**Robotic bottle unscrambler: product brief**

**Who needs it**
- Contract fillers of food, cosmetics and cleaning products. They receive empty plastic bottles loose in boxes and change format several times a day.
- Standing bottles up by hand is dull and slow. Machines built around one bottle need costly change parts.

**What it does**
- Takes loose bottles in bulk and delivers them upright, one behind another, to the filling line.

**Targets**
- Rate: 180 bottles a minute.
- Bottles: up to 2 litres and 100 g; 30 to 100 mm across, 160 to 300 mm tall.
- Format change: within 10 minutes, without change parts.
- Bulk store: 1 m³, refilled while the machine runs.

**Must fit**
- The line's flat-top chain: 82.5 mm wide, pitch 38.1 mm, top 935 mm above the floor.
- A space 5.5 m long, 3.0 m deep and 3.0 m high, with all doors shut.
- Mass up to 3,000 kg.

**Site**
- 400 V three-phase, 9 kW. No compressed air.
- Packaging hall at 10 to 30 °C, wiped down with damp cloths, not hosed.

**Safety**
- CE marking, with electrical equipment to EN 60204-1.
- Nobody can reach the moving robots. Operators must see the process from outside.

**Business**
- 25 machines a year.
- Build cost up to €250,000 each, and no more than €30,000 of tooling in all.
- Processes and suppliers are open.

---

**What 180 loose bottles a minute ask**

Three bottles a second must be found, picked, turned and stood up. They weigh at most 100 g, so speed matters more than strength. With no change parts, nothing may be shaped to one bottle. With no compressed air, gripping needs an electric vacuum pump, springs or cams.

A sorting drum with pockets is fast, but each format needs its own pockets. I choose a camera and robots over a belt. Bottles they miss fall off the belt's end and go round again.

**Folding the flow into 5.5 m**

The closed machine is 4.89 m long over the screen and the door handle. A 2.6 m hopper in line would take it past 7 m, so the hopper stands behind the cell. Its belt runs to an elevator at the right end. The pick belt runs left at 1,370 mm, and missed bottles drop through a shaft about 350 mm open, enough for a 300 mm bottle. A return belt under the deck takes them back to the elevator.

The elevator is C-shaped: it collects along its foot, rises, and tips forward onto a chute. Its 35 cleats stand 203 mm apart (7,100 / 35). At 0.77 m/s, 228 cleats pass a minute. Small bottles can share a 330 mm cleat; large ones ride singly, and 24 cleats at 0.375 m/s would bring only 76 of them. In the bends the cleats' tips leave 105 mm for a 100 mm bottle; 40 cleats would leave 91 mm and pinch it.

**Who stands the bottle up**

A six-axis arm could tip the bottle itself, but it must swing its own motors and heavy links 90 times a minute. A delta robot keeps its motors on the base and swings only light arms and rods, but it can't tip. I use two deltas and give the tipping to a loop of carriers: a robot lays the bottle in a gripper, and the gripper swings a quarter turn in the left bend.

A chain loop would be cheaper, but its pockets never wait. Independent carriers on a linear-motor track can stand for loading and leave at the outfeed's speed. The loop is 4,142 mm long (2 × 1,600 + 2π × 150). Ten pockets at 180 a minute give each lap 3.3 s. Running at 2 m/s takes 2.1 s, which leaves 1.2 s for loading, speed changes and release.

**The robots**

Each robot has 0.67 s a cycle. Allowing 0.1 s for gripping and release leaves about 0.28 s for each 650 mm crossing. At 700°/s a 300 mm arm's elbow moves at 3.7 m/s, so the crossing needs about 36 m/s². If one arm took all of the platform, tool, shaft and rods, about 2 kg, its torque would be 2 kg × (36 + 10) × 0.3 m = 28 Nm, plus what its own arm and rotor need. A 2.4 Nm servo through 32:1 gives 77 Nm before losses; the drive is rated at 70 Nm, with 150 Nm peak. The tool axis has 3 Nm for a bottle and tool of about 0.001 kg·m², far more than it needs.

A narrow bottle at the belt's rear edge lies 460 mm from the robot's axis. There a 680 mm forearm leans about 41° sideways, against roughly 45° in its ball joints. A shoulder can turn to 95° below level. With the other two arms level that would push their forearms over to 48°, so the controller bars such combinations. The robots hang 950 mm apart. Two level arms pointing at each other would span 2 × 479 = 958 mm and collide, so both robots are turned 15° off the line.

Bases are sand-cast A356: 50 a year justify a pattern, but not a die. Their gearbox and mounting faces are milled. Arms are milled 6061 with a 4 mm web; forearms are bought carbon tube. Dry acetal cups run on stainless balls, held by springs of 49 N (2.7 N/mm × 18 mm) that let go in a crash. At 0.3 bar of vacuum, two 25 mm cups pull 29 N. A 100 g bottle needs about 8 N at 36 m/s² with a friction of 0.5.

The robots hang from 60 × 120 × 3 mm roof beams. One beam alone under a 55 kg robot would sag about 0.06 mm.

**One gripper for every bottle**

Two notched fingers with forked tips take bottles from 23 to 110 mm, because the prongs pass between each other. The left finger is a sprung jaw. Shut, its spring pulls 14 N (0.85 N/mm × 16.3 mm), which gives 14 × 17 / 119 = 2 N at the notch.

A motor on each gripper would need power on the carrier. Instead a second carrier, the opener, drops back onto a plunger through the gripper's pivot. Fully open, it pushes with 42 N × 12 mm / 23 mm = 22 N; the track gives 30 N rated and 80 N peak.

A roller in a routed acetal groove swings the gripper. The swing ends 141° round the bend; the last 39° then bring the bottle upright as it comes down to the chain. Fitted at 20 °C, the cam's middle length grows 1.7 mm by 30 °C, and its joints leave 3 mm.

Fingers and gripper arms are sintered PA12, 250 of each a year. Three moulds would take most of the tooling money. Sintering also allows hollow fingers with 2.5 mm walls and 6 mm holes to empty the powder.

**Frame, belts and guards**

The frame is sawn 304 box tube, TIG-welded; most panels are laser-cut, some of them folded. Painted steel is cheaper, but chips and rusts under damp cloths. An 8 mm side plate for the pick belt would weigh 26 kg. Folded 2 mm sheet weighs about 7 kg, so 8 mm plate is kept for the cheeks that carry bearings.

All five conveyors use a 0.37 kW hollow-shaft gearmotor with a brake and an encoder; only the ratio differs. The elevator's 43 Nm gives about 280 N at its sprockets. The three flat belts have 21 Nm, or about 510 N at the belt, for light bottles and sliding friction. The outfeed's 16 Nm gives about 290 N at its chain.

Toughened glass lets operators watch. Each clear door has a coded locking switch, and a magnet at its free lower corner.

**Cables and hoses**

Control gear stands behind the sealed lower doors, and a partition keeps it from the return belt. Robot and camera cables climb a rear duct and cross in a tray under the roof. The vacuum hose is tied to one arm and one rod, with loops at shoulder and elbow. Track cables pass through the deck, and no cable rides on a carrier.

**Assembly and service**

The cell frame is welded first. The outfeed's frame is screwed to its deck before the elevator housing is built on. Then come the pick conveyor, robots, elevator, return conveyor, camera hood and carrier loop. Outfeed works, control gear, doors, covers and hopper follow. Dowel holes between robot mounts and pads, and between track beam and pedestals, are reamed through both pieces, so each unit returns to its place. Rear hatches reach the return belt, a roof hatch the camera. Jack screws tension the flat belts.

**Check against the brief**

- **180 a minute: to be tested.** Large bottles ride singly and need 180 full cleats of the 228 that pass a minute (180 / 228 = 0.79), so a fifth can come up empty or with missed bottles. The pick belt runs at up to 0.62 m/s. There 180 bottles a minute of 300 × 100 mm cover 36% of it (3 × 0.3 × 0.1 / (0.4 × 0.62)); at 0.31 m/s they would cover nearly three quarters. How well the cleats fill, and let go at the top, has to be tested, and missed bottles crowd the pick belt further. Small ones need 0.8 to a cleat; this, the robot cycle and the carriers' lap are to be tested.
- **Bottle range: to be tested.** The fingers and passages fit it. A 25 mm cup may leak on a 30 mm round bottle; if so, smaller cups must serve all sizes (two of 15 mm still pull 11 N). At 2 m/s in the bend, a 100 g bottle pulls outward with 0.1 × 13.3² × 0.295 = 5 N, more than the jaw's lightest grip, so heavy formats may have to go slower.
- **Format change: to be tested.** There are no change parts; eight knobs set the outfeed's guide rails.
- **1 m³ store: to be tested.** The hopper holds about 1.2 m³ to the brim, but it is filled through its left half, so the heap may fall away toward the outlet. Two-litre bottles empty it within minutes.
- **Refilling while running: to be tested.** The hopper is its own safety zone. With the lid up its belt creeps at 0.1 m/s. One layer of the largest bottles then brings only 60 a minute (0.1 × 0.3 / 0.03 × 60), so a long refill can starve the line. Unless deeper layers make that up, the filling opening needs a guard that lets the belt run faster.
- **Line chain: met,** 82.5 mm wide, pitch 38.1 mm, top at 935 mm.
- **Space: met,** 4.89 × 2.66 × 2.62 m in 5.5 × 3.0 × 3.0 m.
- **3,000 kg: to be tested.** The estimate is 2,600 kg.
- **400 V, 9 kW: to be tested.** Motor and supply ratings add up to 9.5 kW, with losses on top, but don't all peak together. The load over a cycle must be worked out; above 9 kW, the robots must accelerate less or the buyer be asked for more.
- **No compressed air: met.**
- **Hall at 10 to 30 °C, damp wiping: to be tested.** Stainless steel and the cam's gaps allow for it; cabinet temperature needs measuring.
- **CE, EN 60204-1 and reach to the robots: to be tested.** The risk assessment and the electrical tests are still to be done. The clear doors unlock only after standstill, except in a power cut, when their magnets let go: the run-down must then be short enough, or the locks need a buffered supply. The outfeed's window stays open. One 190 mm wide would let a shoulder follow the arm. At 118 mm it is a slot of less than 120 mm, for which EN ISO 13857 asks 850 mm; the nearest gripper is about 1.1 m away. The elevator's cleats are almost 0.9 m away round the end post, which is to be measured. Guide rails 6 mm thick still pass the window when they stand 104 mm apart (104 + 2 × 6 = 116).
- **Operators can see the process: met,** through the glass doors and panes.
- **Cost and tooling: not costed.** Sawn and laser-cut steel, sintered grippers and shared gearmotors serve the aim; the linear track works against it. Quotes must be set against €250,000 and €30,000 before release.

Two tight spots remain: the elbows pass the outer roof beams by an estimated 11 mm and the cable tray by 9 mm, to be checked on the first machine.

design.py (build123d, millimetres) builds the pieces and their assembly, and ends with product, the parts list, where each made piece names the folder of its shop programs. Part 1 of 7:

FILE: design.py
"""Robotic bottle unscrambler: two delta robots, a carrier loop, five conveyors and their stainless cell."""
import functools
import math
from collections import defaultdict
from itertools import count

from build123d import *


# ---------------------------------------------------------------- sizes: cell
CELL_L, CELL_D, ROOF_Z = 3680, 1400, 2400
SKIRT_Z, DECK_Z = 120, 710                      # underside of the frames, top of the deck
SHEET, PLATE, GLASS = 2, 8, 8
WALL, CORNER = 3, 6                             # box tube
POST, WIDE_POST, SLIM_POST, RAIL_W, TOP_H = 80, 120, 60, 40, 120
FOOT_PLATE_T = 10
POST_Z, EAVE_Z = SKIRT_Z + FOOT_PLATE_T, ROOF_Z - TOP_H
BAY = 1120                                      # one door; the left opening has two
MID_X = WIDE_POST + 2 * BAY + POST / 2
STEP_Y = 640                                    # front of the end posts in the middle, and of the elevator housing
END_BAYS = ((POST, STEP_Y), (STEP_Y + POST, CELL_D - POST))
RAIL_IN = 50                                    # from the outer face to the middle of a base rail
LOW_RAIL_Z, DECK_RAIL_Z = POST_Z + POST / 2, DECK_Z - SHEET - POST / 2
FLOOR_Z = POST_Z + POST                         # top of the low rails
BRACE_D, BRACE_LEG = 38, 320
MULLION_X, MULLION_Z = 930, 1790
TOWER_L, TOWER_BAY = 740, 540                   # elevator housing
TOWER_X, TOWER_Y = CELL_L + TOWER_L, STEP_Y + 3 * POST + 2 * TOWER_BAY
TOWER_W = TOWER_L - POST - SLIM_POST
TOWER_MID = CELL_L + SLIM_POST + TOWER_W / 2
SILL_Z = 1575                                   # top of the rail under its window
CLAD_Z = (SKIRT_Z, 1370, 2100, ROOF_Z)          # seams of its rear cladding
DRUM_R = 200                                    # rounded cover over the elevator's foot
GAP = 4                                         # round doors and panes
TAB_L, TAB_FOOT, TAB_W, TAB_T, TAB_HOLE = 50, 30, 35, 6, 36
LOUVRE_L, LOUVRE_W, LOUVRE_H, LOUVRE_PITCH, LOUVRE_ROWS = 85, 14, 6, 31, 11
LOUVRE_COLUMNS, LOUVRE_LOW = (-205, -90), -160  # from the middle of their panel
HINGE_OFF, HINGE_T, LEAF_AT, LEAF_PITCH, HINGE_SWING = 7, 4, 34, 36, 95
DOOR_SWING, GLASS_SWING = 90, 85                # a stay stops each wide door here, so that two on one post stay apart
STAY_AT, STAY_L, STAY_Y, STAY_TRAVEL = 360, 520, 50, 525                          # its pin from the hinge, its arm, and its track behind the front
LOW_HINGES, HIGH_HINGES = (260, 570), (780, 2215)                                 # a clear door hangs at its two corners
DOOR_Z0, DOOR_Z1, DOOR_T = 126, 704, 1.5
SEAL_Y, SEAL_T, FOAM_W = RAIL_IN - RAIL_W / 2 - SHEET, 6, 13                     # the face of a lower door's frame, and its foam seal
DOOR_DEPTH = SEAL_Y - SEAL_T + 2                # the door's flanges sink 2 mm into it
HANDLE_D, HANDLE_OUT = 14, 50
SWITCH_AT, SWITCH_DROP, TARGET_SCREWS = 1010, 55, 100                             # a clear door's upper lock, from its post and under the beam
MAGNET_AT, MAGNET_D, MAGNET_L, ARMATURE_T = 1058, 40, 27, 12                      # its lower lock
SWITCH_X = (WIDE_POST + SWITCH_AT, MID_X - POST / 2 - SWITCH_AT, MID_X + POST / 2 + SWITCH_AT)
SCREEN_TURN, SCREEN_OUT, SCREEN_Z, SCREEN_ARM_D = 30, 250, 1295, 40
LAMP_X = 95

# ---------------------------------------------------------------- sizes: delta robots
ROBOT_X, ROBOT_Y, SHOULDER_Z = (890, 1840), 700, 2165
ROBOT_TURN = (-15, 165)                         # where the first arm of each points
ROBOT_POSE = ((0, 0, -535), (-210, 0, -535))    # platform, from the middle of the shoulders
SHOULDER_R, ARM_L, FOREARM_L, WRIST_R, BALL_SPAN = 165, 300, 680, 55, 100
SHOULDER_RANGE, SHOULDER_RATIO, TOOL_RATIO = (-42, 95), 32, 5
ARM_W, ARM_HUB_R, ARM_NECK, ARM_EYE_R = 36, 36, 20, 14
BALL_D, CUP_D, CUP_BACK, CUP_LIP, HEAD_R = 14, 18, 9, 2, 14
STUD_L = (BALL_SPAN - ARM_W) / 2
ROD_D, ROD_BORE, ROD_END_L, EYE_T, EYE_OUT = 14, 12, 45, 2, 10
BASE_TOP, BASE_T, MOUNT_T = 80, 14, 15          # above the shoulders
BASE_REACH, BASE_FLAT = 195, 150                # its edge toward an arm and toward a lobe
CHEEK_Y, CHEEK_R, SEAT_Y, CAST_DRAFT = 21, 68, 42, 1   # the wall that carries a gearbox
GEAR_PILOT, GEAR_PCD, GEAR_L, OUTPUT_PCD, OUTPUT_PILOT = 90, 108, 112, 50, 31.5   # output: ISO 9409-1-50-4-M6
MOTOR_L, MOTOR_PCD = 150, 90                    # 80 mm servo flange
TOOL_GEAR_PCD, TOOL_GEAR_L, TOOL_MOTOR_PCD, TOOL_MOTOR_L = 52, 70, 70, 105        # 60 mm servo flange
PAD_R, PAD_T, PAD_OFF = 330, EAVE_Z - SHOULDER_Z - BASE_TOP - MOUNT_T, 74         # three-point mount
LOBE_ROOT, LOBE_TIP, LOBE_HALF, LOBE_CORNER = 165, 440, (160, 118), 50            # a lobe in plan, inside its cover: from and to, half widths there, and its corners
LOBE_TOP, LOBE_DEPTH, LOBE_EDGE, LOBE_WALL, FORM_DRAFT = -20, (142, 196), 24, 2, 3   # from the mounting plate's underside
FRAME_Z, FRAME_T, LOBE_SEAT, LOBE_SCREW_Z, LOBE_END_T = (-38, 24), 4, -40, -30, 3   # the black frame round each lobe; the cover's taper meets its outline at LOBE_SEAT
BASE_SCREWS, BASE_DOWEL, PAD_DOWEL = ((125, -45), (125, 45)), (125, 0), 24        # in each lobe, and between a pad's bolt and its beam
MASTER_R, MASTER_ANGLE, SPINDLE_MASTER = 58, 45, (0, 17)                          # holes for the pins that zero a shoulder and the tool axis
BUFFER_R, BUFFER_D, BUFFER_H = 182, 20, 10      # ends an arm's overrun upward
BOARD_AT, BOARD_L, BOARD_W, BOARD_HOLES, BOARD_PLUGS = 378, 90, 50, (82, 42), (-27, -9, 9, 27)
YOKE_L, YOKE_PIN, STUB_D = 44, 34, 12           # universal joints
TOP_CROSS_Z = 28
SLEEVE_L, SLEEVE_D, SLEEVE_BORE, BUSH_L, BAR_L, BAR_AF = 409, 26, 22, 40, 406, 14  # telescopic shaft, 460 to 775 from cross to cross
PLATFORM_T, PLATFORM_HUB = 28, 48
BEARING_D, BEARING_BORE, BEARING_W = 28, 15, 7  # 6902
LOW_CROSS_Z = PLATFORM_T / 2 + YOKE_L
FLANGE_Z, FLANGE_PCD = -24, 31.5                # ISO 9409-1-31.5-4-M5, with the vacuum bore in place of its centring recess
TOOL_L, TOOL_W, TOOL_H, TOOL_WALL = 90, 56, 72, 2.5
CUP_PITCH, CUP_H = 40, 30                       # the cups pass between the tips of a gripper's fingers
BEAM_X = (-403, 159)                            # roof beams, from the left robot; the right one's are turned round

# ---------------------------------------------------------------- sizes: carrier loop
TRACK_X, PIVOT_Y, TRACK_Z = 1375, 390, 1161     # the fingers' pivots run in the plane PIVOT_Y
TRACK_R, MODULE_L, MODULES = 150, 400, 4
STRAIGHT = MODULE_L * MODULES
RAIL_Y, RAIL_T, RAIL_HALF = 59, 8, 12           # a rail with two V edges, behind the pivots
MODULE_BACK, MODULE_IN, TRACK_BEAM_T, MODULE_SCREW_R = 116, 92, 15, 110
CARRIER_Y, CARRIER_T, CARRIER_W, CARRIER_Z = 40, 12, 64, (-78, 30)
WHEEL_R, WHEEL_PITCH = 9, (46, 40)              # outer and inner guide rollers; at these pitches both pairs keep to the rail in a curve
LUG_X, LUG_R, PIVOT_D, PLUNGER_D = (-32, -12), 12, 14, 8
LEVER, NOSE_D = 35, 22                          # the roller that follows the cam
CAM_BACK, CAM_T, CAM_GROOVE, CAM_RIM = -20, 30, 25, 18
CAM_LEAD = 18                                   # the groove begins to bend this far before the rail does
BOTTLE_OUT, FINGER_PITCH, FINGER_W, FINGER_T = 145, 92, 26, 18                    # two like fingers hold bottles from 23 to 110 across and from 140 tall
FINGER_ROWS = ((44, 33), (80, 33), (110, 28), (149, 41), (187, 20))               # foot, knee, waist, notch and tip: height, and half the gap between the fingers
JAW_TIP = (175, 27)                             # the left one ends sooner, so that the widest bottles pass it when it is open
FINGER_FRONT, PRONG_T, PRONG_GAP = -95, 13, 5   # their forked tips pass between each other, with room for the jaw's play
FINGER_WALL, ESCAPE_D = 2.5, 6                  # they are hollow, with two holes for the powder
JAW_AT, JAW_Y, JAW_T, JAW_OPEN, JAW_READY = (46, 30), 13, 8, 100, 29              # the left one's pivot, its middle plane, how far it opens, and where it stands parallel
JAW_TAIL, JAW_HORN, HORN_ANGLE, ANCHOR_X = 36, 22, 40, 148                        # the plunger's lever, the spring's lever and its anchor
POCKET_PITCH, UPPER_POCKETS, LOWER_POCKETS, BEND_CARRIERS = 240, (-650, 6), (-490, 3), (115, 168)   # first gripper and count; angles round the left end
SPACER_X, PEDESTAL_X = (-640, -250, 250, 640), (-560, 560)

# ---------------------------------------------------------------- sizes: conveyors
BELT_W, BELT_T, ROLLER_D, JOURNAL_D, SIDE_H = 400, 2, 80, 25, 110
SIDE_IN = BELT_W / 2 + 10
SIDE_OUT = SIDE_IN + PLATE
SIDE_END, SLOT_W, FLANGE_BOLTS, TORQUE_ARM = 45, 34, 75, (85, -38)
CHEEK_L, SIDE_LIP, SHELL_T, DISC_T = 130, 14, 3, 6                                # a folded side ends in plate cheeks; a roller is a tube on two discs
TAKE_UP, CROWN, STRETCH = 30, 0.5, 0.004        # a tail roller's travel each way, the taper that centres a belt, and what a belt is stretched by
BELT_Y, PICK_Z, PICK_X = 975, 1328, (520, 4250)                                   # roller axes
RETURN_Z, RETURN_X = 460, (120, 3770)
HOPPER_Y, HOPPER_Z, HOPPER_X, HOPPER_BELT_W = 1590, 650, (1000, 3770), 300
HOPPER_ENDS, HOPPER_BACK, HOPPER_KNEE, HOPPER_TOP, STAND_X = (1060, 3660), 2300, 1130, 1380, (1260, 3460)
HOPPER_IN, HOPPER_DEEP, MOUTH_H, LID_SWING = HOPPER_BELT_W / 2 + 10, 80, 400, 70  # its side plates, their depth under the rollers' axes, and its outlet
LAP, CARRY_D, CARRY_AXLE = 18, 38, 12           # of skirts and legs on a side plate; the rollers under a return run
SKIRT_X, SKIRT_EDGE, GUARD_Z = (650, 2310, 3550), 160, 1480
FENCE_X, FENCE_Z, FENCE_T = (475, 2190, 3800), (1308, 1430), 8                   # clear fences along the pick belt's front; the robots lift bottles over the low one
FENCE_SCREWS, FENCE_SCREW_Z = [765 + 375 * k for k in range(9)], PICK_Z
DROP_X, DROP_TIP = (125, SKIRT_X[0]), 790       # where missed bottles fall through the deck, and how far it is open for a tall one to tip over
LIFT_Y, LIFT_Z, LIFT_RUN, LIFT_BEND = (700, 1400, 1814), (360, 2180), 1810, 200   # tail, head and corner rollers, and the face of the rising run
LIFT_HEAD_R, SURROUND_Y, SURROUND_Z, MOUTH_Z, BAR_AT, CURTAIN_Z = 150, (1140, 1345), (1620, 2335), 2175, (1205, 1860), 1720
LIFT_W, LIFT_T, SHOE_W = 410, 10, 40            # its modular belt, and the shoes that hold it into the bends
CLEAT_H, CLEAT_W, CLEAT_RAKE, CLEATS = 95, 330, 20, 35         # one on every eighth link
CHUTE = ((1160, 1425), (1660, 1688))            # its foot and its top, 150 from the rising belt
LIP_LAP, LIP_OUT, LIP_T = 40, 58, 4             # a soft lip bridges from there to the cleats
OUT_Y, OUT_Z, OUT_X, OUT_JOINT = PIVOT_Y - BOTTLE_OUT, 903, (280, 4320), 2900
BAND_W, BAND_T, IDLER_D, AXLE_D, OUT_IN = 82.5, 4, 56, 16, 43
OUT_DRIVE, OUT_DRIVE_D, SNUB_OFF, OUT_LEGS = (3340, 800), 100, 110, (890, 1845)
OUT_FEET, OUT_FOOT_SCREWS, OUT_DEEP, OUT_LIP, SLAT = (*OUT_LEGS, 3100, OUT_DRIVE[0]), 140, 36, 15, 38.1   # it is screwed to the deck
GUARD_LINE, GUARD_Y = ((2990, DECK_Z), (3060, 826), (3270, 905), (3440, 905), (3470, DECK_Z)), (81, 185)   # the sloping guard over its drive
OUT_TAKE_UP, SNUB_TRAVEL = 25, 8                # of the left roller and of the snub rollers, each way
SNUB_D = 80                                     # the chain bends backward round the snub rollers, to no less than a radius of 40
GUIDE_X, GUIDE_Z, GUIDE_GAP, CLAMP_X = (2870, 4345), 985, 72, (2975, 3795)        # the gap can be set from 22 to 104, where the rails just pass the outfeed's window
GUIDE_H, GUIDE_T, PIN_D, PIN_L, GUIDE_POST_L = 20, 6, 12, 100, 140

# ---------------------------------------------------------------- sizes: camera hood and control gear
HOOD_X, HOOD_Y, HOOD_FOOT, HOOD_NECK = 2440, 975, (500, 660), (354, 370)
HOOD_Z, HOOD_TOP_T = (1510, 1615, 2000), 4
DUCT_X, DUCT_Y, DUCT_TOP = 2770, 1282, 2190     # cable riser
TRAY_X, TRAY_Y, TRAY_W, TRAY_H = (690, 2675), 1248, 140, 48   # cable tray under the roof beams
PARTITION_Y, CROSS_Z = STEP_Y + POST - CORNER - SHEET, 668                        # shuts the control gear off from the bottles; cables pass it at this height
BOARD_X, BOARD_Y, BOARD_SPAN = (690, 1790, 3000), 520, 700                        # mounting plates and their rails
DECK_RAILS = (TRACK_X + PEDESTAL_X[0], 1300, TRACK_X + PEDESTAL_X[1], 3200)
ISOLATOR, ISOLATOR_DEEP, ISOLATOR_SHAFT = (3265, 270), 80, 8

# ---------------------------------------------------------------- features
X, Y, Z, ORIGIN = Vector(1, 0, 0), Vector(0, 1, 0), Vector(0, 0, 1), Vector(0, 0, 0)
CUT = Mode.SUBTRACT
PITCH = {3: 0.5, 4: 0.7, 5: 0.8, 6: 1, 8: 1.25, 10: 1.5, 12: 1.75, 20: 2.5}
CLEAR = {3: 3.4, 4: 4.5, 5: 5.5, 6: 6.6, 8: 9, 10: 11, 12: 13.5}


def sin(angle):
    return math.sin(math.radians(angle))


def cos(angle):
    return math.cos(math.radians(angle))


def polar(r, angle):
    return r * cos(angle), r * sin(angle)


def ring(pcd, first=45, count=4):
    return [polar(pcd / 2, first + 360 * k / count) for k in range(count)]


def both(size):
    return -size / 2, size / 2


def span(ends):
    return ends[1] - ends[0]


def grid(length, width):
    return [(x, y) for x in both(length) for y in both(width)]


def rectangle(xs, ys, r=0):
    return [(xs[0], ys[0], r), (xs[1], ys[0], r), (xs[1], ys[1], r), (xs[0], ys[1], r)]


def facing(at, z, x=None):
    """A place whose z axis points along z."""
    return Plane(Vector(at), x_dir=x, z_dir=z).location


def outline(corners):
    """A face through corners (x, y) or (x, y, radius)."""
    points, marks = [Vector(c[0], c[1]) for c in corners], []
    for k, p in enumerate(points):
        r = corners[k][2] if len(corners[k]) > 2 else 0
        a, b = (points[k - 1] - p).normalized(), (points[(k + 1) % len(points)] - p).normalized()
        half = a.get_angle(b) / 2
        leg = r * cos(half) / sin(half)
        marks.append((p + a * leg, p + (a + b).normalized() * (r / sin(half) - r) if r else None, p + b * leg))
    edges = []
    for (start, middle, end), following in zip(marks, marks[1:] + marks[:1]):
        if middle is not None:
            edges.append(Edge.make_three_point_arc(start, middle, end))
        if (following[0] - end).length > 1e-5:
            edges.append(Edge.make_line(end, following[0]))
    return Face(Wire(edges))


def block(xs, ys, zs, mode=Mode.ADD):
    with Locations((min(xs), min(ys), min(zs))):
        Box(*(max(s) - min(s) for s in (xs, ys, zs)), align=Align.MIN, mode=mode)


def rod(d, starts, way, length, mode=Mode.ADD):
    with Locations(*[facing(s, way) for s in starts]):
        Cylinder(d / 2, length, align=(Align.CENTER, Align.CENTER, Align.MIN), mode=mode)


def holes(d, starts, way, depth):
    rod(d, starts, way, depth, CUT)


def prism(corners, span, plane=Plane.XY, mode=Mode.ADD):
    """The outline, drawn on plane and extruded from span[0] to span[1] along its normal."""
    add(extrude(plane.offset(span[0]) * outline(corners), span[1] - span[0], dir=plane.z_dir, mode=Mode.PRIVATE), mode=mode)


def turned(corners, at=Location(), mode=Mode.ADD):
    """The outline (radius, z), revolved about the z axis of at."""
    add(at * revolve(Plane.XZ * outline(corners), Axis.Z, mode=Mode.PRIVATE), mode=mode)


def drilled(d, starts, way, depth):
    """Blind holes that end in the drill's point."""
    for start in starts:
        turned([(0, 0), (d / 2, 0), (d / 2, depth), (0, depth + 0.3 * d)], facing(start, way), CUT)


def tapped(d, starts, way, depth):
    """Blind threads, drilled three pitches deeper."""
    drilled(round(d - PITCH[d] + 0.01, 1), starts, way, depth + 3 * PITCH[d])
    holes(d, starts, way, depth)


def band(corners, t, r):
    """The section of a bent sheet: its right-hand face runs through corners, which are bent to the inner radius r, or to their own."""
    points, near, far = [Vector(c[0], c[1]) for c in corners], [], []
    for k, p in enumerate(points):
        a = (p - points[k - 1] if k else points[1] - p).normalized()
        b = (points[k + 1] - p).normalized() if k + 1 < len(points) else a
        q, turn = p + Z.cross(a + b) * (t / (1 + a.dot(b))), a.cross(b).Z
        inner = corners[k][2] if len(corners[k]) > 2 else r
        radii = (0, 0) if abs(turn) < 1e-6 else (inner + t, inner) if turn > 0 else (inner, inner + t)
        near.append((p.X, p.Y, radii[0]))
        far.append((q.X, q.Y, radii[1]))
    return near + far[::-1]


def folded(corners, t, span, plane=Plane.XY):
    prism(band(corners, t, t), span, plane)


def box_tube(w, h, length, wall=WALL):
    """Box tube along z, w along x."""
    prism(rectangle(both(w), both(h), 2 * wall), (0, length))
    prism(rectangle(both(w - 2 * wall), both(h - 2 * wall), wall), (0, length), mode=CUT)


def strip(points, width):
    """The outline of a strip with round ends along points."""
    with BuildSketch(mode=Mode.PRIVATE) as sketch:
        for a, b in zip(points, points[1:]):
            with Locations(Pos((Vector(a) + Vector(b)) / 2)):
                SlotCenterToCenter(math.dist(a, b), width, rotation=math.degrees(math.atan2(b[1] - a[1], b[0] - a[0])))
    return sketch.sketch


def angle_section(long, short, t):
    return [(0, 0), (long, 0), (long, t), (t, t), (t, short), (0, short)]


def pipe(d, bore, span):
    turned(rectangle((bore / 2, d / 2), span))


ZX = Plane(ORIGIN, x_dir=X, z_dir=-Y)           # outlines (x, z); the span runs along -y
YZ = Plane.YZ                                   # outlines (y, z); the span runs along x

# ---------------------------------------------------------------- list of pieces
PIECES = {}
STAINLESS, ALUMINIUM, ACETAL = "stainless steel 304", "aluminium 6061-T6", "acetal (POM)"
BLACK, WHITE, GREY = "#1c1d20 plastic", "#f0f0ee plastic", "#8d9196 paint"


def listed(name, entry):
    PIECES[name] = entry
    return functools.cache


def made(name, material=STAINLESS, finish="stainless steel", **more):
    return listed(name, {"folder": name.lower().replace(" ", "_"), "material": material, "finish": finish, **more})


def bought(name, sold_as, grams, finish, **more):
    return listed(name, {"bought": sold_as, "grams": grams, "finish": finish, **more})


def threads(d, starts, way, depth, male=False, pitch=None):
    return [{"male": male, "d": d, "pitch": pitch or PITCH[d], "from": list(s), "to": list(Vector(s) + way * depth)} for s in starts]


# ---------------------------------------------------------------- standard parts
WASHER_T = {5: 1, 6: 1.6, 8: 1.6}
RIVET_NUT = {5: (7, 12), 6: (9, 14)}            # hole, length
SCREW_STANDARDS = {"Screw": "ISO4762", "Bolt": "ISO4017", "Button screw": "ISO7380", "Set screw": "ISO4026"}
CAP_HEADS = {3: (5.5, 2.5), 4: (7, 3), 5: (8.5, 4), 6: (10, 5), 8: (13, 6), 10: (16, 8), 12: (18, 10)}     # head, key
BUTTON_HEADS = {5: (9.5, 2.75, 3), 6: (10.5, 3.3, 4), 8: (14, 4.4, 5)}                                     # head, height, key
HEXAGON_HEADS = {8: (13, 5.3)}                                                                             # across flats, height


def hexagon(af, r=0):
    return [(*polar(af / 2 / cos(30), 60 * k), r) for k in range(6)]


@functools.cache
def make_screw(d, length):
    head, key = CAP_HEADS[d]
    with BuildPart() as part:
        turned([(0, -length), (d / 2, -length), (d / 2, 0), (head / 2, 0), (head / 2, d), (0, d)])
        prism(hexagon(key), (0.45 * d, d), mode=CUT)
    return part.part


@functools.cache
def make_button_screw(d, length):
    head, height, key = BUTTON_HEADS[d]
    with BuildPart() as part:
        turned([(0, -length), (d / 2, -length), (d / 2, 0), (head / 2, 0), (head / 2, 0.3 * height), (0.25 * head, height), (0, height)])
        prism(hexagon(key), (0.4 * height, height), mode=CUT)
    return part.part


@functools.cache
def make_bolt(d, length):
    across, height = HEXAGON_HEADS[d]
    with BuildPart() as part:
        rod(d, [ORIGIN], -Z, length)
        prism(hexagon(across), (0, height))
    return part.part


@functools.cache
def make_set_screw(d, length):
    with BuildPart() as part:
        rod(d, [ORIGIN], -Z, length)
        prism(hexagon(d / 2), (-0.5 * d, 0), mode=CUT)
    return part.part


NUTS = {}                                       # for each thin-walled piece its rivet nuts: thread, seat, the way out


def nut_holes(piece):
    for d, seat, out in NUTS[piece]:
        holes(RIVET_NUT[d][0], [seat], -out, WALL)


def rivet_nut(d):
    """Flush with z = 0."""
    hole, length = RIVET_NUT[d]
    with BuildPart() as part:
        turned([(hole / 2 - 0.7, 0), (hole / 2, 0), (hole / 2, -length), (d / 2, -length), (d / 2, -4), (hole / 2 - 0.7, -4)])
    return part.part


@bought("Rivet nut M5", "knurled stainless rivet nut M5 x 12, flush head", 1.5, "stainless steel", threads=threads(5, [(0, 0, -4)], -Z, 8))
def make_rivet_nut_m5():
    return rivet_nut(5)


@bought("Rivet nut M6", "knurled stainless rivet nut M6 x 14, flush head", 3, "stainless steel", threads=threads(6, [(0, 0, -4)], -Z, 10))
def make_rivet_nut_m6():
    return rivet_nut(6)


@functools.cache
def make_dowel(d, length):
    with BuildPart() as part:
        turned([(0, 0), (d / 2 - 0.4, 0), (d / 2, 0.4), (d / 2, length - 0.4), (d / 2 - 0.4, length), (0, length)])
    return part.part


# ---------------------------------------------------------------- building it up
PLACES, BODIES = defaultdict(list), defaultdict(list, frame=[])
JOINS, JOINTS, LOOPS, COUPLES, FOLLOWERS, STOPS, SPRINGS, DRIVES, TOOLS, CABLES = ([] for _ in range(10))


def join(how, copy, *others):
    JOINS.extend([copy, other, how] for other in others)


class Bench:
    """A group that is put together in one place. It works in the coordinates of frame, and keeps its steps in order."""

    def __init__(self, name, frame=Location(), body="frame", steps=None):
        self.name, self.frame, self.body, self.steps = name, frame, body, [] if steps is None else steps

    def moved(self, place, body=None):
        """The same bench, seen from another place."""
        return Bench(self.name, self.frame * place, body or self.body, self.steps)

    def point(self, *p):
        return [round(v, 4) for v in (self.frame * Pos(*p)).position]

    def way(self, v):
        return [round(c, 6) for c in (self.frame * Pos(v)).position - self.frame.position]

    def copy(self, piece, place, body=None):
        PLACES[piece].append(self.frame * place)
        name = f"{piece}-{len(PLACES[piece])}"
        BODIES[body or self.body].append(name)
        return name

    def step(self, copies, *moves, **how):
        """moves: the way out, from the copies' place."""
        if len(moves) == 1:
            how.update({"from": self.way(moves[0].normalized()), "travel": round(moves[0].length, 1)})
        elif moves:
            how["path"] = [self.way(move) for move in moves]
        self.steps.append({"put": list(copies), **how})
        return copies

    def put(self, piece, place, *moves, body=None, **joins):
        """One copy, joined to those that are named, as in weld=[post, rail]. Its rivet nuts are set first, on the bench."""
        name = self.copy(piece, place, body)
        if piece in NUTS:
            bench = self.group(name.lower(), place)
            bench.step([name])
            for d, seat, out in NUTS[piece]:
                bench.put(f"Rivet nut M{d}", facing(seat, out), out * (RIVET_NUT[d][1] + 1), crimp=[name])
            self.fit(bench, *moves)
        else:
            self.step([name], *moves)
        for how, others in joins.items():
            join(how, name, *others)
        return name

    def each(self, piece, places, *moves, body=None):
        return self.step([self.copy(piece, place, body) for place in places], *moves)

    def unit(self, parts, *moves):
        """The parts (piece, place, body) of a bought unit."""
        return self.step([self.copy(*part) for part in parts], *moves)

    def screws(self, d, length, seats, out, *further, kind="Screw", body=None, washer=None):
        """All screws go in with medium thread locker."""
        if washer:
            self.each(washer, [facing(seat, out) for seat in seats], out * 10, *further, body=body)
            seats = [Vector(seat) + out * WASHER_T[d] for seat in seats]
        piece = f"{kind} M{d}x{length}"
        PIECES[piece] = {"bought": f"{SCREW_STANDARDS[kind]} M{d}x{length}", "finish": "stainless steel"}
        return self.each(piece, [facing(seat, out) for seat in seats], out * (length + 2), *further, body=body)

    def dowel(self, d, length, start, way, tight, *further, body=None):
        piece = f"Dowel {d}x{length}"
        PIECES[piece] = {"bought": f"ISO2338 {d}x{length}"}
        return self.put(piece, facing(start, way), way * (length + 2), *further, body=body, press=tight)

    def group(self, name, place=Location(), body=None):
        return Bench(name, self.frame * place, body or self.body)

    def fit(self, group, *moves, **how):
        self.steps.append({"group": group.name, "steps": group.steps})
        self.step([f"@{group.name}"], *moves, **how)

    def joint(self, name, kind, on, moves, at, axis, **more):
        JOINTS.append({"name": name, "type": kind, "on": on, "moves": moves, "at": self.point(*at), "axis": self.way(axis), **more})


# ---------------------------------------------------------------- pieces: frame
POST_L = EAVE_Z - POST_Z
TOWER_POST_L = ROOF_Z - POST_Z
ROBOT_BEAMS = [ROBOT_X[0] + x for x in BEAM_X] + [ROBOT_X[1] - x for x in BEAM_X[::-1]]
HOOD_BEAMS = [ROBOT_BEAMS[-1], 2 * HOOD_X - ROBOT_BEAMS[-1]]
ROOF_SEAMS = (0, ROBOT_BEAMS[1], ROBOT_BEAMS[3], (ROBOT_BEAMS[3] + CELL_L) / 2, CELL_L)
ROOF_SCREWS = [x for a, b in zip(ROOF_SEAMS, ROOF_SEAMS[1:]) for x in (a + 200, b - 200)]
CLAD_SCREWS = [z for a, b in zip(CLAD_Z, CLAD_Z[1:]) for z in (a + 110, b - 110)]
SCREEN_SCREWS, POST_CABLE_Z, ARM_CABLE_Z, POST_HOLE, DECK_HOLE, LAMP_HOLE = (950, 1110), 560, 1000, 25, 32, 12
HOOD_SCREWS = (HOOD_Y - 150, HOOD_Y + 150)


def hinge_nuts(x, heights):
    return [(5, (x, 0, z + dz - POST_Z), X * math.copysign(1, x)) for z in heights for dz in both(30)]


def nutted_tube(piece, w, h, length):
    with BuildPart() as part:
        box_tube(w, h, length)
        nut_holes(piece)
    return part.part


TOWER_SWITCH, FLOOR_RAIL_Y = 230, RAIL_IN + RAIL_W / 2                  # along its rail; where a cross rail begins
SURROUND_SCREWS = [(STEP_Y + 2 * POST + TOWER_BAY - 28, z) for z in (1670, 1950)]
NUTS.update({
    "Tower post": [(6, (-POST / 2, y - STEP_Y - 1.5 * POST - TOWER_BAY, z - POST_Z), -X) for y, z in SURROUND_SCREWS],
    "Screen post": hinge_nuts(WIDE_POST / 2, LOW_HINGES + HIGH_HINGES) + [(6, (-WIDE_POST / 2, 0, z - POST_Z), -X) for z in SCREEN_SCREWS],
    "Door post": [nut for x in both(POST) for nut in hinge_nuts(x, LOW_HINGES + HIGH_HINGES)],
    "Tower door post": hinge_nuts(POST / 2, HIGH_HINGES),
    "Front beam": [(5, (dy, TOP_H / 2, x), Y) for dy, x in [(0, x) for x in ROOF_SCREWS] + [(dy, LAMP_X + 15) for dy in both(44)]]
                  + [(5, (-5, -TOP_H / 2, x + dx), -Y) for x in SWITCH_X for dx in both(80)],
    "Rear beam": [(5, (0, TOP_H / 2, CELL_L - x), Y) for x in ROOF_SCREWS],
    "Hood beam": [(6, (0, -TOP_H / 2, y - POST), -Y) for y in HOOD_SCREWS],
    "Deck rail": [(6, (0, -POST / 2, BOARD_Y - 17 - FLOOR_RAIL_Y), -Y)],
    "Tower switch rail": [(5, (-5, -POST / 2, TOWER_SWITCH + dz), -Y) for dz in both(80)],
    **{piece: [(6, (0, POST / 2, z - POST_Z), Y) for z in CLAD_SCREWS] for piece in ("Clad post", "Clad slim post")}})


@made("Post")
def make_post():
    with BuildPart() as part:
        box_tube(WIDE_POST, POST, POST_L)
    return part.part


@made("Screen post")
def make_screen_post():
    with BuildPart() as part:
        box_tube(WIDE_POST, POST, POST_L)
        nut_holes("Screen post")
        holes(POST_HOLE, [(-WIDE_POST / 2, 0, ARM_CABLE_Z - POST_Z)], X, WALL)       # cable ways
        holes(POST_HOLE, [(0, POST / 2, POST_CABLE_Z - POST_Z)], -Y, WALL)
    return part.part


@made("Door post")
def make_door_post():
    return nutted_tube("Door post", POST, POST, POST_L)


@made("Rear post")
def make_rear_post():
    with BuildPart() as part:
        box_tube(POST, POST, POST_L)
    return part.part


def top_beam(length):
    """Mitred, along z; x points into the cell and y up."""
    box_tube(POST, TOP_H, length)
    prism([(-POST / 2, 0), (POST / 2, POST), (POST / 2, length - POST), (-POST / 2, length)], both(TOP_H), ZX, Mode.INTERSECT)


@made("Front beam")
def make_front_beam():
    with BuildPart() as part:
        top_beam(CELL_L)
        nut_holes("Front beam")
        holes(POST_HOLE, [(0, -TOP_H / 2, LAMP_X)], Y, WALL)                                     # cable ways
        holes(LAMP_HOLE, [(0, TOP_H / 2, LAMP_X)], -Y, WALL)
        holes(12, [(-5, -TOP_H / 2, x) for x in SWITCH_X], Y, WALL)
    return part.part


@made("Rear beam")
def make_rear_beam():
    with BuildPart() as part:
        top_beam(CELL_L)
        nut_holes("Rear beam")
    return part.part


@made("End beam")
def make_end_beam():
    with BuildPart() as part:
        top_beam(CELL_D)
    return part.part


@made("Robot beam")
def make_robot_beam():
    with BuildPart() as part:
        box_tube(SLIM_POST, TOP_H, CELL_D - 2 * POST)
    return part.part


@made("Hood beam")
def make_hood_beam():
    return nutted_tube("Hood beam", SLIM_POST, TOP_H, CELL_D - 2 * POST)


def plain_tube(w, h, length):
    with BuildPart() as part:
        box_tube(w, h, length)
    return part.part


CROSS_L = CELL_D - 2 * RAIL_IN - RAIL_W


@made("Long rail")
def make_long_rail():
    return plain_tube(RAIL_W, POST, 2 * BAY)


@made("Short rail")
def make_short_rail():
    return plain_tube(RAIL_W, POST, BAY)


@made("Front end rail")
def make_front_end_rail():
    return plain_tube(RAIL_W, POST, END_BAYS[0][1] - END_BAYS[0][0])


@made("Rear end rail")
def make_rear_end_rail():
    return plain_tube(RAIL_W, POST, END_BAYS[1][1] - END_BAYS[1][0])


@made("Deck rail")
def make_deck_rail():
    return nutted_tube("Deck rail", RAIL_W, POST, CROSS_L)


@made("Middle rail")
def make_middle_rail():
    return plain_tube(RAIL_W, POST, CELL_D - 2 * POST)


@made("Floor rail")
def make_floor_rail():
    return plain_tube(RAIL_W, POST, CROSS_L)


@made("Brace")
def make_brace():
    """Along z, mitred at both ends; the long side is at -x."""
    length = round(BRACE_LEG / cos(45), 1)
    with BuildPart() as part:
        pipe(BRACE_D, BRACE_D - 4, (-BRACE_D, length + BRACE_D))
        prism([(-BRACE_D, -BRACE_D), (BRACE_D, BRACE_D), (BRACE_D, length - BRACE_D), (-BRACE_D, length + BRACE_D)], both(2 * BRACE_D), ZX, Mode.INTERSECT)
    return part.part


@made("Mullion")
def make_mullion():
    return plain_tube(RAIL_W, RAIL_W, MULLION_Z - DECK_Z)


@made("Transom")
def make_transom():
    return plain_tube(30, 30, MULLION_X - RAIL_W / 2 - WIDE_POST)


@made("Cable duct")
def make_cable_duct():
    return plain_tube(100, SLIM_POST, DUCT_TOP - DECK_Z)


@made("Duct stay")
def make_duct_stay():
    """Ties the cable duct's top to the rear beam"""
    return flat(both(50), (DUCT_TOP - 60, EAVE_Z + 60), PLATE)


@made("Cable tray")
def make_cable_tray():
    with BuildPart() as part:
        folded([(-TRAY_W / 2, 0), (-TRAY_W / 2, -TRAY_H), (TRAY_W / 2, -TRAY_H), (TRAY_W / 2, 0)], SHEET, (0, TRAY_X[1] - TRAY_X[0]), YZ)
    return part.part


def foot_plate(w, h):
    with BuildPart() as part:
        prism(rectangle(both(w), both(h), CORNER), (0, FOOT_PLATE_T))
        holes(20, [ORIGIN], Z, FOOT_PLATE_T)
    return part.part


@made("Wide foot plate")
def make_wide_foot_plate():
    return foot_plate(WIDE_POST, POST)


@made("Foot plate")
def make_foot_plate():
    return foot_plate(POST, POST)


@made("Slim foot plate")
def make_slim_foot_plate():
    return foot_plate(SLIM_POST, POST)


@bought("Foot", "stainless levelling foot M20 x 160, pad 100, 20 kN", 900, "stainless steel", threads=threads(20, [(0, 0, 45)], Z, 140, True))
def make_foot():
    with BuildPart() as part:
        turned([(0, 0), (50, 0), (50, 10, 3), (18, 24), (12, 30), (12, 45), (10, 45), (10, 185), (0, 185)])
    return part.part


@listed("Lock nut", {"bought": "ISO4032 M20", "finish": "stainless steel"})
def make_lock_nut():
    with BuildPart() as part:
        prism(hexagon(30), (0, 18))
        holes(20, [ORIGIN], Z, 18)
    return part.part


@listed("Nut M8", {"bought": "ISO4032 M8", "finish": "stainless steel"})
def make_nut_m8():
    with BuildPart() as part:
        prism(hexagon(13), (0, 6.8))
        holes(8, [ORIGIN], Z, 6.8)
    return part.part


@listed("Nut M6", {"bought": "ISO4032 M6", "finish": "stainless steel"})
def make_nut_m6():
    with BuildPart() as part:
        prism(hexagon(10), (0, 5.2))
        holes(6, [ORIGIN], Z, 5.2)
    return part.part


@listed("Lock nut M4", {"bought": "ISO10511 M4", "finish": "stainless steel"})
def make_lock_nut_m4():
    with BuildPart() as part:
        prism(hexagon(7), (0, 3.2))
        rod(6.6, [ORIGIN], Z, 5)
        holes(4, [ORIGIN], Z, 5)
    return part.part


INSERT_D, INSERT_L = 7, 10


@listed("Thread insert", {"bought": f"INSERT M6x{INSERT_L}", "finish": "brass"})
def make_thread_insert():
    with BuildPart() as part:
        pipe(INSERT_D, 6, (-INSERT_L, 0))
    return part.part


@listed("Washer M5", {"bought": "ISO7089 M5", "finish": "stainless steel"})
def make_washer_m5():
    with BuildPart() as part:
        pipe(10, 5.3, (0, WASHER_T[5]))
    return part.part


@listed("Washer M6", {"bought": "ISO7089 M6", "finish": "stainless steel"})
def make_washer_m6():
    with BuildPart() as part:
        pipe(12, 6.4, (0, WASHER_T[6]))
    return part.part


@listed("Washer M8", {"bought": "ISO7089 M8", "finish": "stainless steel"})
def make_washer_m8():
    with BuildPart() as part:
        pipe(16, 8.4, (0, WASHER_T[8]))
    return part.part


GLASS_HOLE, GLASS_PAD, FITTING_D = 16, 1, 26    # a pane floats 3 mm each way on its bushes, and is clamped between nylon faces


@bought("Glass bush", "flanged nylon bush 10 x 6.4 x 7.5, flange 26, for glass fittings", 1.4, WHITE, material="PA6")
def make_glass_bush():
    with BuildPart() as part:
        turned([(3.2, -7.5), (5, -7.5), (5, 0), (FITTING_D / 2, 0), (FITTING_D / 2, WASHER_T[6]), (3.2, WASHER_T[6])])
    return part.part


@bought("Glass pad", "nylon washer 26 x 6.4 x 1 for glass fittings", 0.6, WHITE, material="PA6")
def make_glass_pad():
    with BuildPart() as part:
        pipe(FITTING_D, 6.4, (0, GLASS_PAD))
    return part.part


EARTH_H = 12


@bought("Earth stud", "stainless weld-on earthing boss M6 with screw and ring lugs", 18, "stainless steel", material=STAINLESS)
def make_earth_stud():
    with BuildPart() as part:
        turned([(0, 0), (10, 0), (10, 7), (5, 7), (5, EARTH_H), (0, EARTH_H)])
    return part.part


@bought("Cable gland", "cable gland M25 x 1.5 with strain relief, for 9 to 13 mm", 22, "#9a9da2 plastic", threads=threads(25, [ORIGIN], -Z, 8, True, 1.5))
def make_cable_gland():
    with BuildPart() as part:
        turned([(6.1, -8), (12.5, -8), (12.5, 0), (14.5, 0), (14.5, 22), (10, 27), (6.1, 27)])
        prism(hexagon(30), (0, 5))
        holes(12.2, [ORIGIN], Z, 5)
    return part.part


@bought("Gland nut", "lock nut M25 x 1.5 for a cable gland", 4, "#9a9da2 plastic", threads=threads(25, [ORIGIN], -Z, 6, pitch=1.5))
def make_gland_nut():
    with BuildPart() as part:
        prism(hexagon(32), (-6, 0))
        holes(25, [ORIGIN], -Z, 6)
    return part.part


@bought("Small gland", "cable gland M16 x 1.5 with strain relief, for 4 to 8 mm", 9, "#9a9da2 plastic", threads=threads(16, [ORIGIN], -Z, 8, True, 1.5))
def make_small_gland():
    with BuildPart() as part:
        turned([(3.1, -8), (8, -8), (8, 0), (9.5, 0), (9.5, 18), (6, 22), (3.1, 22)])
        prism(hexagon(20), (0, 5))
        holes(6.2, [ORIGIN], Z, 5)
    return part.part


@bought("Small gland nut", "lock nut M16 x 1.5 for a cable gland", 2, "#9a9da2 plastic", threads=threads(16, [ORIGIN], -Z, 5, pitch=1.5))
def make_small_gland_nut():
    with BuildPart() as part:
        prism(hexagon(22), (-5, 0))
        holes(16, [ORIGIN], -Z, 5)
    return part.part


GLANDS = {25: ("Cable gland", "Gland nut"), 16: ("Small gland", "Small gland nut")}
ENTRY_L, ENTRY_H, ENTRY_PITCH = 100, 52, 15
ENTRY_WAYS = [(ENTRY_PITCH * (column - 2.5), ENTRY_PITCH * (row - 1)) for row in range(3) for column in range(6)]


@bought("Cable entry", "push-in rubber cable entry plate, IP65, 18 membranes for 4 to 10 mm", 45, "black rubber", material="rubber")
def make_cable_entry():
    with BuildPart() as part:
        for grow, zs in ((8, (0, 4)), (0, (-SHEET, 0)), (1.4, (-SHEET - 2, -SHEET))):
            prism(rectangle(both(ENTRY_L + grow), both(ENTRY_H + grow), 8), zs)
        holes(10.2, [(*p, 4) for p in ENTRY_WAYS], -Z, 6 + SHEET)
    return part.part


def grommet(hole, wall):
    """Its flange lies on z = 0, its lip behind the wall."""
    r = hole / 2
    with BuildPart() as part:
        turned([(r - 2, 2), (r + 3, 2), (r + 3, 0), (r, 0), (r, -wall), (r + 0.7, -wall), (r - 0.5, -wall - 3), (r - 2, -wall - 3)])
    return part.part


@bought("Deck grommet", "push-in rubber grommet for a 32 mm hole in 2 mm sheet", 3, "black rubber", material="rubber")
def make_deck_grommet():
    return grommet(DECK_HOLE, SHEET)


@bought("Post grommet", "push-in rubber grommet for a 25 mm hole in a 3 mm wall", 2, "black rubber", material="rubber")
def make_post_grommet():
    return grommet(POST_HOLE, WALL)


@bought("Lamp grommet", "push-in rubber grommet for a 12 mm hole in a 5 mm wall", 1, "black rubber", material="rubber")
def make_lamp_grommet():
    return grommet(LAMP_HOLE, SHEET + WALL)


@made("Robot pad")
def make_robot_pad():
    """Its bolt and its dowel stand beside the beam. Both are drilled after welding, with the robot's mount as the jig"""
    with BuildPart() as part:
        prism(rectangle((-22, PAD_OFF + 24), both(50), 8), (0, PAD_T))
        holes(14, [ORIGIN], Z, PAD_T)
        holes(6, [(PAD_DOWEL, 0)], Z, PAD_T)
    return part.part


@made("Tab")
def make_tab():
    """A cleat of angle bar; a pane lies on its long leg, at y = 0."""
    with BuildPart() as part:
        prism(angle_section(TAB_L, TAB_FOOT, TAB_T), both(TAB_W))
        holes(6, [(TAB_HOLE, 0, 0)], Y, TAB_T)
    return part.part


@made("Tower post")
def make_tower_post():
    return nutted_tube("Tower post", POST, POST, TOWER_POST_L)


@made("Tower door post")
def make_tower_door_post():
    return nutted_tube("Tower door post", POST, POST, TOWER_POST_L)


@made("Tower slim post")
def make_tower_slim_post():
    return plain_tube(SLIM_POST, POST, TOWER_POST_L)


@made("Clad post")
def make_clad_post():
    return nutted_tube("Clad post", POST, POST, TOWER_POST_L)


@made("Clad slim post")
def make_clad_slim_post():
    return nutted_tube("Clad slim post", SLIM_POST, POST, TOWER_POST_L)


@made("Tower rail")
def make_tower_rail():
    return plain_tube(POST, POST, TOWER_W)


@made("Tower side rail")
def make_tower_side_rail():
    return plain_tube(POST, POST, TOWER_BAY)


@made("Tower switch rail")
def make_tower_switch_rail():
    return nutted_tube("Tower switch rail", POST, POST, TOWER_BAY)


@made("Tower long rail")
def make_tower_long_rail():
    return plain_tube(SLIM_POST, POST, POST + 2 * TOWER_BAY)


# ---------------------------------------------------------------- pieces: sheet and glass of the cell
POSTS = [(x, y) for x in (WIDE_POST / 2, CELL_L - WIDE_POST / 2) for y in (POST / 2, STEP_Y + POST / 2, CELL_D - POST / 2)]
# Glands as (thread, x, y)
DECK_GLANDS = ((25, 1150, 640), (16, 1100, 640), (25, 3040, 132), (16, 1120, 110), (16, 2920, 110))    # the loop's supply and bus, the outfeed's motor, and the doors' lower locks
FLOOR_GLANDS = ((25, ISOLATOR[0], BOARD_Y - 50), (25, 2900, 680), (25, 3450, 680), (16, 3050, 680), (16, 2780, 680))    # mains, hopper motor, elevator motor, the hopper's stop buttons, and its lid
PARTITION_GLANDS = ((25, 880, CROSS_Z), (25, 3300, CROSS_Z), (16, 3400, CROSS_Z))       # pick motor
PICK_CABLE, TOWER_GLAND = (PARTITION_GLANDS[0][1], BELT_Y + 280), (TOWER_MID + 280, LIFT_Y[1] + 215)


def gland_holes(glands):
    for d, x, y in glands:
        holes(d + 0.5, [(x, y)], Z, SHEET)


def flat(xs, ys, t=SHEET, screws=(), d=6):
    with BuildPart() as part:
        block(xs, ys, (0, t))
        if screws:
            holes(CLEAR[d], screws, Z, t)
    return part.part


def post_notches():
    for x, y, w in [(x, y, WIDE_POST) for x, y in POSTS] + [(MID_X, y, POST) for y in (POST / 2, CELL_D - POST / 2)]:
        block((x - w / 2 - 0.5, x + w / 2 + 0.5), (y - POST / 2 - 0.5, y + POST / 2 + 0.5), (0, SHEET), CUT)


def deck(xs):
    with BuildPart() as part:
        block(xs, (0, CELL_D), (0, SHEET))
        post_notches()
        prism(rectangle((DROP_X[0] - SHEET, DROP_X[1] + 0.5), [BELT_Y + y for y in both(2 * SIDE_IN + 2 * SHEET + 0.5)]), (0, SHEET), mode=CUT)
        prism(rectangle((DROP_X[1] - 20, DROP_TIP), [BELT_Y + y for y in both(2 * SIDE_OUT - 84)], 10), (0, SHEET), mode=CUT)
        prism(rectangle((DUCT_X - 45, DUCT_X + 45), (DUCT_Y - 25, DUCT_Y + 25), 5), (0, SHEET), mode=CUT)
        gland_holes(DECK_GLANDS)
        holes(DECK_HOLE, [PICK_CABLE], Z, SHEET)
    return part.part


DRIVE_GUARD_SCREWS = [(GUARD_LINE[-1][0] + 18, y) for y in (110, 165)]
DECK_SCREWS = [(x, OUT_Y + y) for x in OUT_FEET for y in both(OUT_FOOT_SCREWS)]
NUTS.update({piece: [(6, (x, y, SHEET), Z) for x, y in DECK_SCREWS + DRIVE_GUARD_SCREWS if (x > MID_X) == k] for k, piece in enumerate(("Left deck", "Right deck"))})


def nutted_deck(piece, xs):
    with BuildPart() as part:
        add(deck(xs))
        nut_holes(piece)
    return part.part


@made("Left deck")
def make_left_deck():
    return nutted_deck("Left deck", (0, MID_X))


@made("Right deck")
def make_right_deck():
    return nutted_deck("Right deck", (MID_X, CELL_L))


BAY_MIDDLES = (WIDE_POST + BAY / 2, WIDE_POST + 1.5 * BAY, MID_X + POST / 2 + BAY / 2)

def partition(xs):
    """Stands between the floor and the deck, notched for the rails that cross it"""
    with BuildPart() as part:
        block(xs, (POST_Z, DECK_Z - SHEET), (0, SHEET))
        for rails, z in (([x + dx for x in BOARD_X for dx in both(BOARD_SPAN)], LOW_RAIL_Z), ((*DECK_RAILS, MID_X), DECK_RAIL_Z)):
            for x in rails:
                block((x - RAIL_W / 2 - 0.2, x + RAIL_W / 2 + 0.2), (z - POST / 2, z + POST / 2), (0, SHEET), CUT)
        gland_holes(PARTITION_GLANDS)
        prism(rectangle([DUCT_X + x for x in both(ENTRY_L)], [CROSS_Z + z for z in both(ENTRY_H)], 8), (0, SHEET), mode=CUT)
    return part.part


@made("Long partition")
def make_long_partition():
    return partition((WIDE_POST, MID_X))


@made("Short partition")
def make_short_partition():
    return partition((MID_X, CELL_L - WIDE_POST))


def floor_sheet(xs, glands=()):
    """Welded all round under the base and along the partition"""
    with BuildPart() as part:
        block(xs, (SEAL_Y + SHEET + 1, CELL_D - CORNER), (0, DOOR_T))
        post_notches()
        holes(8, [(x + dx, CELL_D - 160) for x in BOARD_X for dx in (-500, 0, 500)], Z, DOOR_T)
        gland_holes(glands)
    return part.part


@made("Floor sheet")
def make_floor_sheet():
    return floor_sheet((CORNER, MID_X))


@made("Gland sheet")
def make_gland_sheet():
    return floor_sheet((MID_X, CELL_L - CORNER), FLOOR_GLANDS)


@made("Tower floor")
def make_tower_floor():
    """Keeps hands from the elevator's cleats"""
    with BuildPart() as part:
        block((CELL_L + 1, TOWER_X - 8), (STEP_Y + 8, TOWER_Y - 8), (0, SHEET))
        block((CELL_L, CELL_L + SLIM_POST + 1), (TOWER_Y - POST - 1, TOWER_Y), (0, SHEET), CUT)
        holes(DECK_HOLE, [TOWER_GLAND], Z, SHEET)
    return part.part


def roof(number, robot=None):
    """A roof panel, from its left edge. Over a robot it has an opening for the tool motor, and vents."""
    x0, length = ROOF_SEAMS[number], ROOF_SEAMS[number + 1] - ROOF_SEAMS[number]
    with BuildPart() as part:
        block((CORNER if number == 0 else 1, length - 1), (CORNER, CELL_D - CORNER), (0, SHEET))
        holes(CLEAR[5], [(x, y) for x in (200, length - 200) for y in (POST / 2, CELL_D - POST / 2)], Z, SHEET)
        if robot is not None:
            x = ROBOT_X[robot] - x0
            prism(rectangle((x - 75, x + 75), (ROBOT_Y - 85, ROBOT_Y + 85), 8), (0, SHEET), mode=CUT)
            with Locations((x - 40, ROBOT_Y - 380, 0)), GridLocations(45, 45, 6, 5):
                holes(20, [ORIGIN], Z, SHEET)
        if number == 0:
            holes(CLEAR[5], [(LAMP_X + 15, POST / 2 + dy) for dy in both(44)], Z, SHEET)
            holes(LAMP_HOLE, [(LAMP_X, POST / 2)], Z, SHEET)
    return part.part


@made("Left roof")
def make_left_roof():
    return roof(0, 0)


@made("Middle roof")
def make_middle_roof():
    return roof(1, 1)


ROOF_HATCH, ROOF_HATCH_SCREWS = 150, grid(128, 128)
NUTS["Camera roof"] = [(5, (HOOD_X - ROOF_SEAMS[2] + x, HOOD_Y + y, SHEET), Z) for x, y in ROOF_HATCH_SCREWS]


@made("Camera roof")
def make_camera_roof():
    with BuildPart() as part:
        add(roof(2))
        with Locations((HOOD_X - ROOF_SEAMS[2], HOOD_Y)):
            prism(rectangle(both(ROOF_HATCH - 44), both(ROOF_HATCH - 44), 8), (0, SHEET), mode=CUT)
        nut_holes("Camera roof")
    return part.part


@made("Roof hatch")
def make_roof_hatch():
    """Over the camera's screws."""
    with BuildPart() as part:
        prism(rectangle(both(ROOF_HATCH), both(ROOF_HATCH), 8), (0, SHEET))
        holes(CLEAR[5], ROOF_HATCH_SCREWS, Z, SHEET)
    return part.part


@made("Plain roof")
def make_plain_roof():
    return roof(3)


PANEL_H = DECK_Z - SHEET - POST_Z               # base panels, about their middle


def bay_width(number):
    return END_BAYS[number][1] - END_BAYS[number][0]


FILTER_SIZE, FILTER_SCREWS = 200, 226
HATCH, HATCH_Z = (810, 290), 390                # the openings in the back, under the hopper and between its legs
HATCH_SCREWS = grid(HATCH[0] - 160, HATCH[1] + 26)
NUTS.update({"Front end panel": [(5, (*p, SHEET), Z) for p in grid(FILTER_SCREWS, FILTER_SCREWS)],
             "Back panel": [(5, (x, z + HATCH_Z - POST_Z - PANEL_H / 2, SHEET), Z) for x, z in HATCH_SCREWS]})


@made("Front end panel")
def make_front_end_panel():
    with BuildPart() as part:
        block(both(bay_width(0)), both(PANEL_H), (0, SHEET))
        prism(rectangle(both(FILTER_SIZE + 1), both(FILTER_SIZE + 1), 3), (0, SHEET), mode=CUT)
        nut_holes("Front end panel")
    return part.part


@bought("Outlet filter", "cabinet outlet filter 250 x 250, IP54, with filter mat", 380, "#c4c6c8 plastic")
def make_outlet_filter():
    with BuildPart() as part:
        prism(rectangle(both(250), both(250), 8), (0, 5))
        prism(rectangle(both(FILTER_SIZE), both(FILTER_SIZE), 3), (-22, 0))
        with GridLocations(1, 15, 1, 12):
            block(both(180), both(7), (-22, 5), CUT)
        holes(CLEAR[5], grid(FILTER_SCREWS, FILTER_SCREWS), Z, 5)
    return part.part


SERVICE_ROWS = (240, 668)


@made("Service panel")
def make_service_panel():
    """The return conveyor comes out here"""
    return flat(both(bay_width(1) - GAP), (POST_Z, DECK_Z - GAP), screws=side_fixings(bay_width(1), SERVICE_ROWS))


@made("Back panel")
def make_back_panel():
    with BuildPart() as part:
        block(both(BAY), both(PANEL_H), (0, SHEET))
        with Locations((0, HATCH_Z - POST_Z - PANEL_H / 2)):
            prism(rectangle(both(HATCH[0]), both(HATCH[1]), 15), (0, SHEET), mode=CUT)
        nut_holes("Back panel")
    return part.part


@made("Hatch")
def make_hatch():
    """Comes off to clear, clean or unscrew the return conveyor, without opening the control gear"""
    with BuildPart() as part:
        prism(rectangle(both(HATCH[0] + 30), both(HATCH[1] + 50), 8), (0, SHEET))
        holes(CLEAR[5], HATCH_SCREWS, Z, SHEET)
    return part.part


LOUVRES = [(x, LOUVRE_LOW + row * LOUVRE_PITCH) for x in LOUVRE_COLUMNS for row in range(LOUVRE_ROWS)]


@made("Louvre panel")
def make_louvre_panel():
    l, w, h = LOUVRE_L / 2, LOUVRE_W / 2, LOUVRE_H
    with BuildPart() as hood:
        prism([(-w, 0), (w, 0), (-w, h)], (-l, l), YZ)
        prism([(-l, 0), (l, 0), (l - h, h), (h - l, h)], (-w, w), ZX, Mode.INTERSECT)
    with BuildPart() as part:
        block(both(bay_width(0)), both(PANEL_H), (0, SHEET))
        with Locations(*[(x, y, SHEET) for x, y in LOUVRES]):
            add(hood.part)
        with Locations(*LOUVRES):
            add(hood.part, mode=CUT)
    return part.part


FAN_Y, FAN_Z, FAN_SIZE, FAN_SCREWS = 215, 420, 172, 152
NUTS["Fan plate"] = [(5, (*p, 3), Z) for p in grid(FAN_SCREWS, FAN_SCREWS)]


@made("Fan plate")
def make_fan_plate():
    """Its flanges lead the air from the louvres to the fan"""
    with BuildPart() as part:
        folded([(-120, -60), (-120, 0), (120, 0), (120, -60)], 3, both(410), ZX)
        block(both(228), both(PANEL_H - 100), (0, 3))
        holes(FAN_SIZE - 10, [ORIGIN], Z, 3)
        nut_holes("Fan plate")
    return part.part


PANE_Z = (DECK_Z + GAP, EAVE_Z - GAP)
PANE_ROWS, TOWER_PANE_ROWS = (775, 1495, 2200), (1660, 2235)
FRONT_PANEL_Z = (SKIRT_Z + 2 * DRUM_R + 34, SILL_Z - POST - 2)
FRONT_PANEL_ROWS = (680, 1440)


def glazing(name, sizes, area):
    return bought(name, f"toughened glass 8 mm, {sizes}, drilled, edges polished", round(area * GLASS * 0.0025), "clear", material="glass")


def pane(width, zs, fixings, window=None):
    """Clear glass about its upright middle line; y is the height above the floor."""
    with BuildPart() as part:
        block(both(width), zs, both(GLASS))
        holes(GLASS_HOLE, [(x, z, -GLASS / 2) for x, z in fixings], Z, GLASS)
        if window:
            prism(rectangle(*window, 15), both(GLASS), mode=CUT)
    return part.part


def side_fixings(width, rows):
    return [(x, z) for x in both(width - 2 * TAB_HOLE) for z in rows]


PANE_H = PANE_Z[1] - PANE_Z[0]
BACK_FIXINGS = [(x, z) for x in both(BAY - 320) for z in (DECK_Z + TAB_HOLE, EAVE_Z - TAB_HOLE)]


@glazing("Front end pane", "552 x 1562", 552 * PANE_H)
def make_front_end_pane():
    return pane(bay_width(0) - 2 * GAP, PANE_Z, side_fixings(bay_width(0), PANE_ROWS))


@glazing("Rear end pane", "592 x 1562", 592 * PANE_H)
def make_rear_end_pane():
    return pane(bay_width(1) - 2 * GAP, PANE_Z, side_fixings(bay_width(1), PANE_ROWS))


@glazing("Outfeed pane", "552 x 1562 with a window", 552 * PANE_H)
def make_outfeed_pane():
    """Its window is a slot of less than 120, so that an arm reaches no more than 850 through it"""
    x = OUT_Y - sum(END_BAYS[0]) / 2
    return pane(bay_width(0) - 2 * GAP, PANE_Z, side_fixings(bay_width(0), PANE_ROWS), ((x - 59, x + 59), (OUT_Z - 50, OUT_Z + 380)))


@glazing("Back pane", "1112 x 1562", 1112 * PANE_H)
def make_back_pane():
    return pane(BAY - 2 * GAP, PANE_Z, BACK_FIXINGS)


@glazing("Tower pane", "592 x 737", 592 * 737)
def make_tower_pane():
    return pane(TOWER_W - 2 * GAP, (SILL_Z + GAP, ROOF_Z - POST - GAP), side_fixings(TOWER_W, TOWER_PANE_ROWS))


@made("Tower front panel")
def make_tower_front_panel():
    return flat(both(TOWER_W - GAP), FRONT_PANEL_Z, screws=side_fixings(TOWER_W, FRONT_PANEL_ROWS))


TOWER_DOOR_Z, SIDE_PANEL_ROWS = (734, ROOF_Z - POST - GAP), (680,)


@made("Tower side panel")
def make_tower_side_panel():
    return flat(both(TOWER_BAY - GAP), (FLOOR_Z, TOWER_DOOR_Z[0] - GAP), screws=side_fixings(TOWER_BAY, SIDE_PANEL_ROWS))
